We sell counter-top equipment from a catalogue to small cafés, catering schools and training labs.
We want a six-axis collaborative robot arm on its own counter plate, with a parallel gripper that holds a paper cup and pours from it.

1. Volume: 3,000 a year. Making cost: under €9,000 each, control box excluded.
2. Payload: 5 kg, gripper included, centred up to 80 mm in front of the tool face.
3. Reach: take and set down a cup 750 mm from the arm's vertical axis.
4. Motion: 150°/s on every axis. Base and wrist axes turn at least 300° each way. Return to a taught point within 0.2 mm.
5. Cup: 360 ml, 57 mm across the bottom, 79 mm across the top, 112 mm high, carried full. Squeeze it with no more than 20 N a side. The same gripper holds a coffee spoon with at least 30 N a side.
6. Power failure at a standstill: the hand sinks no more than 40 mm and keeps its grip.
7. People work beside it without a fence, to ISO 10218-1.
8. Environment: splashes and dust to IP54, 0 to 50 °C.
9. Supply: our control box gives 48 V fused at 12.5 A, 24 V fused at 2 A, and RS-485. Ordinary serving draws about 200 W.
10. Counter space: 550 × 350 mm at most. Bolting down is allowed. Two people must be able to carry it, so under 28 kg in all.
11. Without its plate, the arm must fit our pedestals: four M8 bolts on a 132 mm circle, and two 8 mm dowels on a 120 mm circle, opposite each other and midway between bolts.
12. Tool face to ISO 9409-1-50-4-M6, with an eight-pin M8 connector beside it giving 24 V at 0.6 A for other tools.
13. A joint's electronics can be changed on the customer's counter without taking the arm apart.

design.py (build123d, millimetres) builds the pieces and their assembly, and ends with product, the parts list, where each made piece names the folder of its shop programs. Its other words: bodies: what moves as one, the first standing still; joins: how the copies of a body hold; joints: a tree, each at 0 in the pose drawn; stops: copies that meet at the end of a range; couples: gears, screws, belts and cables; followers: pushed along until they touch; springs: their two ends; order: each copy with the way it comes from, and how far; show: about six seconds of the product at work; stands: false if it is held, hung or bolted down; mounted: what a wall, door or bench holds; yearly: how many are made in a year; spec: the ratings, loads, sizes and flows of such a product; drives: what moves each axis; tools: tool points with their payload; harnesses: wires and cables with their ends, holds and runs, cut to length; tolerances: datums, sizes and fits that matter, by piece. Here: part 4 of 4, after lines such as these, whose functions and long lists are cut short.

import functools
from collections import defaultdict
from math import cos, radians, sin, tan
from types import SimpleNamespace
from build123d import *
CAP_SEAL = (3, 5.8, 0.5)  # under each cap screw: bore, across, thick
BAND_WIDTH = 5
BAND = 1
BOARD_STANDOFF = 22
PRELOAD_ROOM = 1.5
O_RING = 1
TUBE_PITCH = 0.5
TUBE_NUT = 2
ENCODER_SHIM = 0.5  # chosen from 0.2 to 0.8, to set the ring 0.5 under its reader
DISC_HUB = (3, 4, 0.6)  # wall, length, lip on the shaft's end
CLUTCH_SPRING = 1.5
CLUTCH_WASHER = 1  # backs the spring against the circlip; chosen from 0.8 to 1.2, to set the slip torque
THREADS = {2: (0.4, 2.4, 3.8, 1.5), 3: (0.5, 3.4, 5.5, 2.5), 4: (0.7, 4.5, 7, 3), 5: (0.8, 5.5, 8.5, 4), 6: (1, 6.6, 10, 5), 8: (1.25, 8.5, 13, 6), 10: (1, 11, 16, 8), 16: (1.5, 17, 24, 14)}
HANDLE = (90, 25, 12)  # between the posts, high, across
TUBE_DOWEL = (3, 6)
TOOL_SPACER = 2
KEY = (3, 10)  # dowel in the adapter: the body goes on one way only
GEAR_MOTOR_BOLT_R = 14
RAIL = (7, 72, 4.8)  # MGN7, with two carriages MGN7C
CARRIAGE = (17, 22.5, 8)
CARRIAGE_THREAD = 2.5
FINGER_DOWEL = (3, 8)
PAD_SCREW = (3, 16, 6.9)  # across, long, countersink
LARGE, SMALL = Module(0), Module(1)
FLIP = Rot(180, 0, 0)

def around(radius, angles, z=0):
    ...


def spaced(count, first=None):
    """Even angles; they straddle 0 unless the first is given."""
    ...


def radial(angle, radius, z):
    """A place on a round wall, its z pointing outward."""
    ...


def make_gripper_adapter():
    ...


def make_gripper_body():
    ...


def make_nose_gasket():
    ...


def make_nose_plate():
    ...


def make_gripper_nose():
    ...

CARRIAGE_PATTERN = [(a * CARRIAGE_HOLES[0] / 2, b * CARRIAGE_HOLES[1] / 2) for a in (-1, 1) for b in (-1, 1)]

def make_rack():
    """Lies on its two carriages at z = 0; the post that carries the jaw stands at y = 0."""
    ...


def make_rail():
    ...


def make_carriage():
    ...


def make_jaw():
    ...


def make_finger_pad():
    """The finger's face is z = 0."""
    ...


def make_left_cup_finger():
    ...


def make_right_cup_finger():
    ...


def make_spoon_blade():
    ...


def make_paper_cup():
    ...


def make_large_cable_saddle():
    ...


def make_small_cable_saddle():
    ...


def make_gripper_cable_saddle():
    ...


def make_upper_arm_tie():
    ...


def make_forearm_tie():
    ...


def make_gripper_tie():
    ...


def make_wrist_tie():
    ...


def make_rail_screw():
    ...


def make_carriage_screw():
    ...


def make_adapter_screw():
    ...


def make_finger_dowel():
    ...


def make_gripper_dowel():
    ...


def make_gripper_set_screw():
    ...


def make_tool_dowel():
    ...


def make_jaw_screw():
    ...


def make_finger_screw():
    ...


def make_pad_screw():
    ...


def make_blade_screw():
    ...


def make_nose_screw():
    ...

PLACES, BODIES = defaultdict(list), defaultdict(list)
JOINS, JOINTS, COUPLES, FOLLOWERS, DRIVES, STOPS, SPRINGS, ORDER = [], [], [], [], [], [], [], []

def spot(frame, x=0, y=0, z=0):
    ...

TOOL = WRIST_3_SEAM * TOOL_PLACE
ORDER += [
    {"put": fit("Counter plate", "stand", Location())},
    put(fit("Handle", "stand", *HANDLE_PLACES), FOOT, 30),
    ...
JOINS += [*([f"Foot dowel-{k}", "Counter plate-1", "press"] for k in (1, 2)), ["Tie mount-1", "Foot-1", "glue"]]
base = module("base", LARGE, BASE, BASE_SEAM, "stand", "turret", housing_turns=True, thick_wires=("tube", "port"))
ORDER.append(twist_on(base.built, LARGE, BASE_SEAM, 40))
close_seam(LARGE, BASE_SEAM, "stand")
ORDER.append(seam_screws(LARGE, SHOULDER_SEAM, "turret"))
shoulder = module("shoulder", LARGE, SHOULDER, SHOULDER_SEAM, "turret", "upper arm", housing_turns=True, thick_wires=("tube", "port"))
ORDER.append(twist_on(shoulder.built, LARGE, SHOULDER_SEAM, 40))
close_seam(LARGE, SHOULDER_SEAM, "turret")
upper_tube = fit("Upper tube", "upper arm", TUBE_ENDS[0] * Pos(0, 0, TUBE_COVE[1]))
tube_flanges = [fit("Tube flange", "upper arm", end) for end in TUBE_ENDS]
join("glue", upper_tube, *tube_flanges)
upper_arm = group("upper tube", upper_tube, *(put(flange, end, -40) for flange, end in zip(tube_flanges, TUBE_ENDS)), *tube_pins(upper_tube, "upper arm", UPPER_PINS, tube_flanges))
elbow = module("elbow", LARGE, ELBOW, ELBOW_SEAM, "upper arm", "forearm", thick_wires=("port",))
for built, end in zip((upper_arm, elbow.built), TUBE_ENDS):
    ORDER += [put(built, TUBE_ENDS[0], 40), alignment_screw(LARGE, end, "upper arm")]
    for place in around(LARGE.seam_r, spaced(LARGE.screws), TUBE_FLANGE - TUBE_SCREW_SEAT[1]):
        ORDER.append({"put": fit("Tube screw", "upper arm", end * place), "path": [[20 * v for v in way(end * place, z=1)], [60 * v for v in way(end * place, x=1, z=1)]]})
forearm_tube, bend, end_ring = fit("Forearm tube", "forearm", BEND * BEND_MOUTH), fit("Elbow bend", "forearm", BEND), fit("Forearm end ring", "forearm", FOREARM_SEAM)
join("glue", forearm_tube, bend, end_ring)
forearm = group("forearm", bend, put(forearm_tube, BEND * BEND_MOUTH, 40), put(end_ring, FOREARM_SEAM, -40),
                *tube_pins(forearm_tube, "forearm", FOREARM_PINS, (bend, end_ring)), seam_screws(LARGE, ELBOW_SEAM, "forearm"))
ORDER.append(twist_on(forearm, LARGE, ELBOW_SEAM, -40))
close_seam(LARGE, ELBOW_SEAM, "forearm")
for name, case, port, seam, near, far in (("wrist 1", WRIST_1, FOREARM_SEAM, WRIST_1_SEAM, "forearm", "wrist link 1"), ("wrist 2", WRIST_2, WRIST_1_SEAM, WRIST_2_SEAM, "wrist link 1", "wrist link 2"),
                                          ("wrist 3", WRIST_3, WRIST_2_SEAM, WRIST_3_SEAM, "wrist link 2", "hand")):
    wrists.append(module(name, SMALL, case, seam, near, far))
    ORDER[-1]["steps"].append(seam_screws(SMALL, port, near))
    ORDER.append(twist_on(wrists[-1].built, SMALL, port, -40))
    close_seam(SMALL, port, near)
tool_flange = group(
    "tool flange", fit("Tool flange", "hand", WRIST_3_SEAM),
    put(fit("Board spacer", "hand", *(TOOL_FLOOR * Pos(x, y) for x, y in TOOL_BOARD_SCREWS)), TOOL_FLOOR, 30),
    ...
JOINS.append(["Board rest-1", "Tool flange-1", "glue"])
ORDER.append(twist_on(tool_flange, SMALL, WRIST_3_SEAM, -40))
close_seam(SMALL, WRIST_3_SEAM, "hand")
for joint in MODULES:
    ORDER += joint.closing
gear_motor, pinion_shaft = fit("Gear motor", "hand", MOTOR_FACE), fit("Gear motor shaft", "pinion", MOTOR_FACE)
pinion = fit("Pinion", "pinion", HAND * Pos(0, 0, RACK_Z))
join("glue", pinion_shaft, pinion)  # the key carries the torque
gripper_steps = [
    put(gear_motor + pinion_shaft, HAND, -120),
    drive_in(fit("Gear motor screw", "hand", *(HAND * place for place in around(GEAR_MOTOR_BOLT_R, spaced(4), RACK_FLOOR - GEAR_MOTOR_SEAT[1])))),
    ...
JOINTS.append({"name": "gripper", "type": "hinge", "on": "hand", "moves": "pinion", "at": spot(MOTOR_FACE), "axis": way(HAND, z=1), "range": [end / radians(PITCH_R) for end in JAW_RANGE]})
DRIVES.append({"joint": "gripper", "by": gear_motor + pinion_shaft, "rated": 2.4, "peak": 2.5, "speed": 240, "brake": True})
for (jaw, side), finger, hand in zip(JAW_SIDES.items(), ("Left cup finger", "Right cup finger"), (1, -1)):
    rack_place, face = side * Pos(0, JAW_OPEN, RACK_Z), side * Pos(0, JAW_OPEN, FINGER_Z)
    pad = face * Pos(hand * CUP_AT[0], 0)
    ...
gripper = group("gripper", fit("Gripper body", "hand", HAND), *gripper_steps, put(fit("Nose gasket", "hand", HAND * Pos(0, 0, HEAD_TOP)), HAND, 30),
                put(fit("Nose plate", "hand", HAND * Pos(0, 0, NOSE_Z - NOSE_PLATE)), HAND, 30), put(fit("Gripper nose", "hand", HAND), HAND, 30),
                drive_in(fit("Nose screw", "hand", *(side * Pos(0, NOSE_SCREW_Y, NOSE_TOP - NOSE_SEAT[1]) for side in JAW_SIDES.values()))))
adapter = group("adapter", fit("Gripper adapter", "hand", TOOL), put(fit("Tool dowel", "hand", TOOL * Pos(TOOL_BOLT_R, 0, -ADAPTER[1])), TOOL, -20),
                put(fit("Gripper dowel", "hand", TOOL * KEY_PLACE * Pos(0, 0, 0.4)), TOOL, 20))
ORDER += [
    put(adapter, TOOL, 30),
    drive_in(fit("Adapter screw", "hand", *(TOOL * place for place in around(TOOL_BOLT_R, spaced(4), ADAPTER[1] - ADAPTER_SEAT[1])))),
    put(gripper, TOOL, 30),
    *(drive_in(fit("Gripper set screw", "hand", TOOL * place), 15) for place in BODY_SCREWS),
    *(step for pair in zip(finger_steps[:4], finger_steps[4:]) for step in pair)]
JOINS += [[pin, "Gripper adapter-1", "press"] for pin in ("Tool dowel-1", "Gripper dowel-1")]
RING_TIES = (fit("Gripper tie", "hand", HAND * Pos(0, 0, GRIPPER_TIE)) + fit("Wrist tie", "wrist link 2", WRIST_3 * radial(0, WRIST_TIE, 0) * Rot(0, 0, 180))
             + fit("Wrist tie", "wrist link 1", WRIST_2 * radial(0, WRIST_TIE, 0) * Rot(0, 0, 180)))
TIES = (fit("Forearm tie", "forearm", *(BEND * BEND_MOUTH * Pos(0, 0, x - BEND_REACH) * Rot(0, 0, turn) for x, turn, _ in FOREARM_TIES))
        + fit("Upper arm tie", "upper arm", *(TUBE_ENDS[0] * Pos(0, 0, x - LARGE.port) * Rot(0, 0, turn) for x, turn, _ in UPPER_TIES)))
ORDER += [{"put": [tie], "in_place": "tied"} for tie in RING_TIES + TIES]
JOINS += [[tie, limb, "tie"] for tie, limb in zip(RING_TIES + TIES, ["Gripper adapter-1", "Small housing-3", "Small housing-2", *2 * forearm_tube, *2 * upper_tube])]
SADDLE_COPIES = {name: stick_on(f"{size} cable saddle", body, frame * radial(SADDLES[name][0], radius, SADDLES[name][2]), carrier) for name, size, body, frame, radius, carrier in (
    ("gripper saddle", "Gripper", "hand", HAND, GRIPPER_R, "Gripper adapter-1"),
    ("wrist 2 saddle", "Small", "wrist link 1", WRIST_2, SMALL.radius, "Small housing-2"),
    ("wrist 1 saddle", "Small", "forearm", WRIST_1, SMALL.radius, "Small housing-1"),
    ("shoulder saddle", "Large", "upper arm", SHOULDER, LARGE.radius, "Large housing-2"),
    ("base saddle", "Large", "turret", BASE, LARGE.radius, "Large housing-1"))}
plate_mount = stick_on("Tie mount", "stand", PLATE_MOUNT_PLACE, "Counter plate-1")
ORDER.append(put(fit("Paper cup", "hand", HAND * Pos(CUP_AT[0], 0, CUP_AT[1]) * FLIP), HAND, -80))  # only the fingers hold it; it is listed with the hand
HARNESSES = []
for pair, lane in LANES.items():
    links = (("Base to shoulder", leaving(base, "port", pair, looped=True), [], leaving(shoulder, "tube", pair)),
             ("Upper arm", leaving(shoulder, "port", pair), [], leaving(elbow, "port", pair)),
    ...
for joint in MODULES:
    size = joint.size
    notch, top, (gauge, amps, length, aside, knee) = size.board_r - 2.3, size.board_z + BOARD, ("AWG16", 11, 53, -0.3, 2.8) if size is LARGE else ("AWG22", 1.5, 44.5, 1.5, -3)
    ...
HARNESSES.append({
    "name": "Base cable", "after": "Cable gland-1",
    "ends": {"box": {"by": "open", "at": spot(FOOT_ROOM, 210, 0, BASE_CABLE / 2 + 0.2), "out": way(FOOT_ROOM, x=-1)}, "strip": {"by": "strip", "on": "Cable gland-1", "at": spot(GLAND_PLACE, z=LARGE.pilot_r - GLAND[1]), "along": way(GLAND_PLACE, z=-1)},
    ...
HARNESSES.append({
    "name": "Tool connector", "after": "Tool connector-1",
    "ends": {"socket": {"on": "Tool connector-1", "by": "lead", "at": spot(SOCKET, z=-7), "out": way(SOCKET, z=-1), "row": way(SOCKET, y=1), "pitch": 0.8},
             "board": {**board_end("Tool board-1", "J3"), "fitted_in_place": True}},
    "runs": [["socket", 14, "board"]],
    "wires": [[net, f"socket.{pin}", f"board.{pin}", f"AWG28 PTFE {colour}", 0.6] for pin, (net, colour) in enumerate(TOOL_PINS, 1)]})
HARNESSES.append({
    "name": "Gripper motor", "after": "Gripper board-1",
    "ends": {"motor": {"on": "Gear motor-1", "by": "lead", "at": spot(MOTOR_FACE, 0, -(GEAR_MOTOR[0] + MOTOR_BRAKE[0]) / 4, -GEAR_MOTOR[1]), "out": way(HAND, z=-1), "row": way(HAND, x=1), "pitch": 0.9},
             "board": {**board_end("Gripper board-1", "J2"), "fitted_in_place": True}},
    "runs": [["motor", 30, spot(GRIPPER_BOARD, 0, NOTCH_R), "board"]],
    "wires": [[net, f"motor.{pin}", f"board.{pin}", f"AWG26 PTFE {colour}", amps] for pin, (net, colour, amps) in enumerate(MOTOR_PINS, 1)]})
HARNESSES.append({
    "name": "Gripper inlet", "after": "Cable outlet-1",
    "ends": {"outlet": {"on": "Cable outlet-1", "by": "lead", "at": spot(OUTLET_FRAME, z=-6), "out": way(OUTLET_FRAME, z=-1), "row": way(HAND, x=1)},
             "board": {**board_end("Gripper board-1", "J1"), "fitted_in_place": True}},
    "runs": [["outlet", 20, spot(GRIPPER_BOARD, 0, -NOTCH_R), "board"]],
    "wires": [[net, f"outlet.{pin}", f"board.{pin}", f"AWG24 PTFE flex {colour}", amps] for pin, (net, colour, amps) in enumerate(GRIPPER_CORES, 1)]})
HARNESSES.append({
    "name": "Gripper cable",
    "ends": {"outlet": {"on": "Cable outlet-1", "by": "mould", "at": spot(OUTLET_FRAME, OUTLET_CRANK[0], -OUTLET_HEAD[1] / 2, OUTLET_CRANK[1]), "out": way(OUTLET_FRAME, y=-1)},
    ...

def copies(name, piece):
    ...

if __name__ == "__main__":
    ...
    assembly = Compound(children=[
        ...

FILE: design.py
        *copies("Rack", make_rack()),  # Rack
        *copies("Carriage", make_carriage()),  # Carriage
        *copies("Rail screw", make_rail_screw()),  # Rail screw
        *copies("Rail", make_rail()),  # Rail
        *copies("Carriage screw", make_carriage_screw()),  # Carriage screw
        *copies("Left cup finger", make_left_cup_finger()),  # Left cup finger
        *copies("Finger pad", make_finger_pad()),  # Finger pad
        *copies("Pad screw", make_pad_screw()),  # Pad screw
        *copies("Spoon blade", make_spoon_blade()),  # Spoon blade
        *copies("Blade screw", make_blade_screw()),  # Blade screw
        *copies("Jaw", make_jaw()),  # Jaw
        *copies("Jaw screw", make_jaw_screw()),  # Jaw screw
        *copies("Finger dowel", make_finger_dowel()),  # Finger dowel
        *copies("Finger screw", make_finger_screw()),  # Finger screw
        *copies("Right cup finger", make_right_cup_finger()),  # Right cup finger
        *copies("Gripper body", make_gripper_body()),  # Gripper body
        *copies("Nose gasket", make_nose_gasket()),  # Nose gasket
        *copies("Nose plate", make_nose_plate()),  # Nose plate
        *copies("Gripper nose", make_gripper_nose()),  # Gripper nose
        *copies("Nose screw", make_nose_screw()),  # Nose screw
        *copies("Gripper adapter", make_gripper_adapter()),  # Gripper adapter
        *copies("Tool dowel", make_tool_dowel()),  # Tool dowel
        *copies("Gripper dowel", make_gripper_dowel()),  # Gripper dowel
        *copies("Adapter screw", make_adapter_screw()),  # Adapter screw
        *copies("Gripper set screw", make_gripper_set_screw()),  # Gripper set screw
        *copies("Gripper tie", make_gripper_tie()),  # Gripper tie
        *copies("Wrist tie", make_wrist_tie()),  # Wrist tie
        *copies("Gripper cable saddle", make_gripper_cable_saddle()),  # Gripper cable saddle
        *copies("Small cable saddle", make_small_cable_saddle()),  # Small cable saddle
        *copies("Large cable saddle", make_large_cable_saddle()),  # Large cable saddle
        *copies("Forearm tie", make_forearm_tie()),  # Forearm tie
        *copies("Upper arm tie", make_upper_arm_tie()),  # Upper arm tie
        *copies("Paper cup", make_paper_cup()),  # Paper cup
    ])


def made(piece, material, finish, **more):
    return {piece: {"folder": piece.lower().replace(" ", "_"), "material": material, "finish": finish, **more}}


def bought(piece, name, material=None, finish=None, grams=None, **more):
    return {piece: {"bought": name, **{key: value for key, value in dict(material=material, finish=finish, grams=grams).items() if value}, **more}}


def threads(d, places, depth, male=False, pitch=None):
    return [{"male": male, "d": d, "pitch": pitch or THREADS[d][0], "from": spot(place), "to": spot(place, z=-depth)} for place in places]


def standoff_piece(piece, length):
    return bought(piece, f"male-female hexagon standoff M3 x {length} + 6, 5.5 across flats, brass", "brass", "nickel", round(0.22 * length, 1),
                  threads=threads(3, [Location()], 6, male=True) + threads(3, [Pos(0, 0, length)], 7))


def module_pieces(size, gear, motor, bearing, grams):
    n, steel = size.name, ("alloy steel", "bright steel")
    (bore, across, _), (strip, free, preload), seat = size.bearing, size.preload, size.tube_bearing[0]
    tube_bearing = "thin section ball bearing {} x {} x {}, shielded, 0.85 kN".format(*size.tube_bearing)
    return {
        **made(f"{n} housing", "aluminium A380", GREY),
        **made(f"{n} cap", "PC-ABS", BLUE),
        **made(f"{n} cap gasket", "foam", "black rubber"),
        **made(f"{n} output flange", "aluminium 7075-T6", BRIGHT),
        **made(f"{n} cable tube", "aluminium 6061-T6", BRIGHT),
        **made(f"{n} slide ring", "PTFE", "white plastic", flexible=True),
        **made(f"{n} motor shaft", "alloy steel 42CrMo4", "bright steel"),
        **made(f"{n} end plate", "aluminium 6061-T6", BRIGHT),
        **made(f"{n} bearing retainer", "steel DC01", ZINC),
        **made(f"{n} brake collar", "phosphor bronze", "bronze"),
        **made(f"{n} brake star", "spring steel", "blackened steel"),
        **made(f"{n} brake shim", "spring steel", "blackened steel"),
        **made(f"{n} drive board", "FR4", "green plastic"),
        **bought(f"{n} gear bearing ring", gear, *steel, grams["ring"]),
        **bought(f"{n} crossed rollers", gear, *steel, grams["rollers"]),
        **bought(f"{n} flexspline", gear, *steel, grams["flexspline"]),
        **bought(f"{n} circular spline", gear, "alloy steel", "grey steel", grams["spline"],
                 threads=threads(size.screw, [place * FLIP for place in around(size.spline_screw_r, spaced(size.screws), size.spline_z)], 2 * size.screw)),
        **bought(f"{n} wave generator", gear, *steel, grams["cam"]),
        **bought(f"{n} motor stator", motor, "laminated silicon steel", "steel", grams["stator"]),
        **bought(f"{n} motor windings", motor, "copper, potted", "copper", grams["windings"]),
        **bought(f"{n} motor rotor", motor, "steel ring with neodymium magnets", "nickel", grams["rotor"]),
        **bought(f"{n} bearing inner ring", bearing),
        **bought(f"{n} bearing outer ring", bearing),
        **bought(f"{n} tube bearing inner ring", tube_bearing, "bearing steel", "bright steel", grams["tube_bearing"][0]),
        **bought(f"{n} tube bearing outer ring", tube_bearing, "bearing steel", "bright steel", grams["tube_bearing"][1]),
        **bought(f"{n} wave washer", f"wave spring washer for a bearing of {across} mm, {free} high when free, {preload} N at {PRELOAD_ROOM} high", "spring steel", "steel", round(1.5 * strip, 1), flexible=True),
        **bought(f"{n} brim seal", f"ORING {size.brim_seal}x{O_RING}"),
        **bought(f"{n} spline seal", f"ORING {size.spline_seal}x{O_RING}"),
        **bought(f"{n} shaft seal", "rotary shaft seal {} x {} x {}, type A, nbr".format(*size.seal), "rubber NBR", "black rubber", grams["seal"]),
        **bought(f"{n} seam band", f"flat elastic sealing band, nbr, free bore {size.band_bore}, {BAND} thick, {BAND_WIDTH} wide", "rubber NBR", "black rubber", grams["band"]),
        **bought(f"{n} clutch washer", f"shim ring DIN 988 {bore} x {2 * size.clutch_r:g} x {CLUTCH_WASHER}", "spring steel", "steel", grams["shim"]),
        **bought(f"{n} clutch spring", f"wave spring washer {bore} x {2 * size.clutch_r:g}, {size.clutch_force} N at {CLUTCH_SPRING} high", "spring steel", "steel", round(size.clutch_strip * grams["shim"], 1), flexible=True),
        **bought(f"{n} circlip", f"shaft circlip DIN 471 {bore} x {size.clip[0]}, groove {size.clip[1]} x {size.clip[0] + 0.1:.1f}", "spring steel", "blackened spring steel", grams["shim"] / 2, flexible=True),
        **bought(f"{n} motor encoder disc", f"optical encoder disc on hub {2 * size.disc_r:g}, bore {bore}, reflective, incremental", "aluminium", "chrome", grams["disc"],
                 threads=threads(2, [radial(*size.disc_screw)], DISC_HUB[0])),
        **bought(f"{n} output encoder ring", f"magnetic encoder ring {2 * size.ring_r:g}, bore {seat}, axial, absolute 18 bit", "steel", "black plastic", grams["target"]),
        **bought(f"{n} encoder shim", f"precision shim ring {seat} x {seat + 2} x {ENCODER_SHIM}", "stainless steel", "steel", 0.15),
        **bought(f"{n} encoder nut", f"slotted round nut M{seat}x{TUBE_PITCH}, {size.tube_nut} wide, {TUBE_NUT} thick, brass, with thread lock", "brass", "nickel", grams["nut"],
                 threads=threads(seat, [Location()], TUBE_NUT, pitch=TUBE_PITCH)),
        **standoff_piece(f"{n} cap standoff", size.cap_standoff),
        **bought(f"{n} gear screw", f"ISO4762 M{size.screw}x{size.gear_screw}"),
        **bought(f"{n} flange screw", f"ISO4762 M{size.screw}x{size.spline_screw}"),
        **bought(f"{n} seam screw", f"ISO4017 M{size.screw}x{size.seam_screw} with thread lock"),
        **bought(f"{n} alignment screw", f"{'ISO4026' if size is LARGE else 'ISO7380'} M3x{size.align_screw} with thread lock", finish=ZINC)}


GREY, BLUE, BRIGHT, ANODISED, ZINC = "#8f8e8c paint", "#a9cde8 plastic", "aluminium", "anodised aluminium", "zinc steel"
SOLENOID_NAME = "tubular push solenoid 11 x 10, 12 V, 1.5 W, stroke 2.2, holds 4 N, starts with 2 N on a pulse of 48 V for 0.1 s"
GEAR_MOTOR_NAME = "short planetary gear motor 36 mm, 24 V, 40 rpm, 2.4 N m, encoder, with spring-applied holding brake"
RAIL_NAME = f"profile rail and carriage miniature 7, standard, {RAIL[1]} long, two carriages, 0.98 kN"

product = {
    "name": "Six-axis collaborative robot arm with cup gripper",
    "yearly": 3000,
    "pieces": {
        **module_pieces(LARGE, "strain wave reducer, hat unit 25 with crossed roller bearing, 101 to 1, 67 N m", "frameless torque motor 85 x 20, bore 30, 48 V, 1.5 N m, 3100 rpm", "BEARING 6805",
                        dict(ring=490, rollers=55, flexspline=115, spline=500, cam=130, stator=420, windings=210, rotor=230, seal=10, shim=3.6, band=2.1, disc=8, target=12, nut=1.7, tube_bearing=(1.3, 2))),
        **module_pieces(SMALL, "strain wave reducer, hat unit 14 with crossed roller bearing, 101 to 1, 7.8 N m", "frameless torque motor 50 x 14, bore 22, 48 V, 0.42 N m, 3800 rpm", "BEARING 6803",
                        dict(ring=165, rollers=13, flexspline=44, spline=140, cam=36, stator=82, windings=30, rotor=58, seal=3, shim=1.8, band=1.4, disc=5, target=7, nut=0.9, tube_bearing=(0.7, 1.2))),
        **made("Brake pin", "alloy steel 42CrMo4", "bright steel"),
        **made("Brake bush", "phosphor bronze", "bronze"),
        **made("Thick wire grip", "TPE", "black rubber"),
        **made("Thin wire grip", "TPE", "black rubber"),
        **made("Brake spring", "spring steel", "steel"),
        **made("Counter plate", "aluminium 6061-T6", ANODISED),
        **made("Foot", "aluminium 6061-T6", ANODISED),
        **made("Upper tube", "aluminium 6063-T6", ANODISED),
        **made("Tube flange", "aluminium 6061-T6", ANODISED),
        **made("Elbow bend", "aluminium A380", GREY),
        **made("Forearm tube", "aluminium 6063-T6", ANODISED),
        **made("Forearm end ring", "aluminium 7075-T6", BRIGHT),
        **made("Tool flange", "aluminium 6061-T6", ANODISED),
        **made("Tool board", "FR4", "green plastic"),
        **made("Gripper adapter", "aluminium 6061-T6", "#1560b0 anodised aluminium"),
        **made("Gripper body", "aluminium 6061-T6", ANODISED),
        **made("Nose gasket", "rubber NBR", "black rubber"),
        **made("Nose plate", "aluminium 5052-H32", ANODISED),
        **made("Gripper nose", "aluminium 6061-T6", "#161616 anodised aluminium"),
        **made("Gripper board", "FR4", "green plastic"),
        **made("Pinion", "alloy steel 42CrMo4", "bright steel"),
        **made("Rack", "alloy steel 42CrMo4", "bright steel"),
        **made("Jaw", "aluminium 7075-T6", ANODISED),
        **made("Left cup finger", "aluminium 6061-T6", ANODISED),
        **made("Right cup finger", "aluminium 6061-T6", ANODISED),
        **made("Finger pad", "aluminium 6061-T6", ANODISED),
        **made("Spoon blade", "aluminium 6061-T6", ANODISED),
        **bought("Brake solenoid", SOLENOID_NAME, "steel", "zinc steel", 5),
        **bought("Solenoid plunger", SOLENOID_NAME, "steel", "steel", 1.6),
        **bought("Output encoder reader", "magnetic encoder reader chip, DFN16 5 x 5, absolute 18 bit", "epoxy", "black plastic", 0.1),
        **bought("Motor encoder reader", "reflective optical encoder reader chip 3 x 3, two channels", "epoxy", "black plastic", 0.05),
        **standoff_piece("Board standoff", BOARD_STANDOFF),
        **bought("Board spacer", f"spacer sleeve 3.2 x 6 x {TOOL_SPACER}, aluminium", "aluminium", BRIGHT, 0.1),
        **bought("Board rest", f"self-adhesive spacer 6 x {TOOL_SPACER}, nylon", "PA6", "white plastic", 0.06),
        **bought("Handle", f"bow handle {HANDLE[0]}, M5", "aluminium", "chrome", 38, threads=threads(5, [Pos(0, side * HANDLE[0] / 2) * FLIP for side in (-1, 1)], 12)),
        **bought("Cable gland", "EMC cable gland M16 x 1.5, cable 4.5 to 10 mm, brass, IP68", "brass", "nickel", 22, threads=threads(16, [Location()], 8, male=True)),
        **bought("Tie mount", "self-adhesive cable tie mount 12.5 x 12.5, nylon", "PA6", "white plastic", 0.3),
        **bought("Cable outlet", "angled cable outlet M10 x 1, potted on a 6 mm cable, with leads", "aluminium", "#5f9fd6 anodised aluminium", 8, threads=threads(10, [Location()], 6, male=True)),
        **bought("Tool connector", "circular connector M8 A, 8 pins, panel, front mount, with leads, 30 V, 1.5 A", "brass", "nickel", 5,
                 threads=threads(8, [Location(), Pos(0, 0, 9)], 7, male=True, pitch=1)),
        **bought("Connector cap", "screw cap for a male M8 connector, IP67", "PA6", "clear", 0.6, threads=threads(8, [Pos(0, 0, 9)], 7.5, pitch=1)),
        **bought("Gear motor", GEAR_MOTOR_NAME, "steel", "zinc steel", 295, threads=threads(3, around(GEAR_MOTOR_BOLT_R, spaced(4)), 6.5)),
        **bought("Gear motor shaft", GEAR_MOTOR_NAME, "steel", "bright steel", 9),
        **bought("Rail", RAIL_NAME, "bearing steel", "bright steel", 15),
        **bought("Carriage", RAIL_NAME, "bearing steel", "bright steel", 10, threads=threads(2, [Pos(x, y, CARRIAGE[2]) for x, y in CARRIAGE_PATTERN], CARRIAGE_THREAD)),
        **bought("Upper arm tie", "cable tie 4.8 x 370, nylon, 220 N", "PA6", "black plastic", 2, flexible=True),
        **bought("Forearm tie", "cable tie 4.8 x 300, nylon, 220 N", "PA6", "black plastic", 2, flexible=True),
        **bought("Gripper tie", "cable tie 3.6 x 250, nylon, 180 N", "PA6", "black plastic", 1.1, flexible=True),
        **bought("Wrist tie", "cable tie 3.6 x 290, natural nylon, 180 N", "PA6", "#c9cbcc plastic", 1.2, flexible=True),
        **bought("Gripper cable saddle", "self-adhesive stand-off cable tie mount 12.5 x 12.5 for curved faces, nylon", "PA6", "black plastic", 0.8),
        **bought("Small cable saddle", "self-adhesive cable tie mount 12.5 x 12.5 for curved faces, on 75 mm, nylon", "PA6", "#8d8f91 plastic", 0.5),
        **bought("Large cable saddle", "self-adhesive cable tie mount 12.5 x 12.5 for curved faces, on 116 mm, nylon", "PA6", "#8d8f91 plastic", 0.5),
        **bought("Paper cup", "paper cup 360 ml", "card", "#0b6e4f paint", 9, inside="white paint", prop=True),
        **bought("Cap screw seal", "sealing washer {} x {} x {}, nylon".format(*CAP_SEAL), "PA6", "black plastic", 0.01),
        **bought("Cap screw", "ISO4762 M3x8", finish=ZINC),
        **bought("End plate screw", "ISO4762 M3x10"),
        **bought("Board screw", "ISO4762 M3x8"),
        **bought("Gear motor screw", "ISO4762 M3x8"),
        **bought("Jaw screw", "ISO7380 M4x8 with thread lock"),
        **bought("Blade screw", "ISO4762 M3x10"),
        **bought("Nose screw", "ISO4762 M3x12 with thread lock"),
        **bought("Finger screw", "ISO4762 M4x16", finish=ZINC),
        **bought("Pad screw", "ISO10642 M{}x{} with thread lock".format(*PAD_SCREW), "stainless steel", "stainless steel"),
        **bought("Tube screw", "ISO4762 M4x12", finish=ZINC),
        **bought("Handle screw", "ISO4762 M5x12"),
        **bought("Foot bolt", "ISO4762 M8x20", finish=ZINC),
        **bought("Rail screw", "ISO4762 M2x6 with thread lock"),
        **bought("Carriage screw", "ISO4762 M2x6 with thread lock"),
        **bought("Adapter screw", "ISO7380 M6x10 with thread lock"),
        **bought("Retainer screw", "ISO7380 M3x6 with thread lock"),
        **bought("Disc screw", "ISO4026 M2x3 with thread lock"),
        **bought("Earth screw", "ISO4762 M3x5", finish=ZINC),
        **bought("Earth washer", "ISO7089 M3"),
        **bought("Tube pin", "ISO2338 {}x{}".format(*TUBE_DOWEL), "stainless steel"),
        **bought("Finger dowel", "ISO2338 {}x{}".format(*FINGER_DOWEL), "stainless steel"),
        **bought("Gripper dowel", "ISO2338 {}x{}".format(*KEY)),
        **bought("Gripper set screw", "set screw with cone point, ISO 4027, M3 x 5, with thread lock", "alloy steel", "blackened steel", 0.2, threads=threads(3, [Location()], 3.8, male=True)),
        **bought("Foot dowel", "ISO2338 8x16"),
        **bought("Tool dowel", "ISO2338 6x12")},
    "bodies": BODIES,
    "joins": JOINS,
    "joints": JOINTS,
    "stops": STOPS,
    "couples": COUPLES,
    "followers": FOLLOWERS,
    "springs": SPRINGS,
    "drives": DRIVES,
    "tools": [{"on": "Tool flange-1", "at": spot(TOOL), "payload_kg": 5}],
    "harnesses": HARNESSES,
    "order": ORDER,
    "show": [
        {"move": {"shoulder": 6, "elbow": 6, "wrist 1": 5, "wrist 2": -69}, "seconds": 1.2},
        {"move": {"base": 45, "shoulder": -16.5, "elbow": 18, "wrist 1": -5.5, "wrist 3": -40}, "seconds": 1.4},
        {"move": {"gripper": 130}, "seconds": 0.6},
        {"move": {"gripper": 0}, "seconds": 0.6},
        {"move": {"base": 0, "shoulder": 6, "elbow": 6, "wrist 1": 5, "wrist 3": 0}, "seconds": 1.4},
        {"move": {"shoulder": 0, "elbow": 0, "wrist 1": 0, "wrist 2": 0}, "seconds": 1.3}],
    "tolerances": {"together": [["Upper tube", "Tube flange"], ["Forearm tube", "Elbow bend"], ["Forearm tube", "Forearm end ring"]]},  # the reamer goes once more through tube and sleeve, before the pin
    "stands": False,
    "mounted": ["Counter plate-1"],
    # 18.4 kg of arm; 1.3 kg of gripper and 3.9 kg of plate are estimates
    # IP54 is the arm's: the gripper's jaw slots have no wipers
    "spec": {"grams": 23600, "volts": 48, "watts": 200, "ip": 54, "celsius": [0, 50], "mates": [["Foot-1", "PCD 132"], ["Tool flange-1", "PCD 50"]]},
}
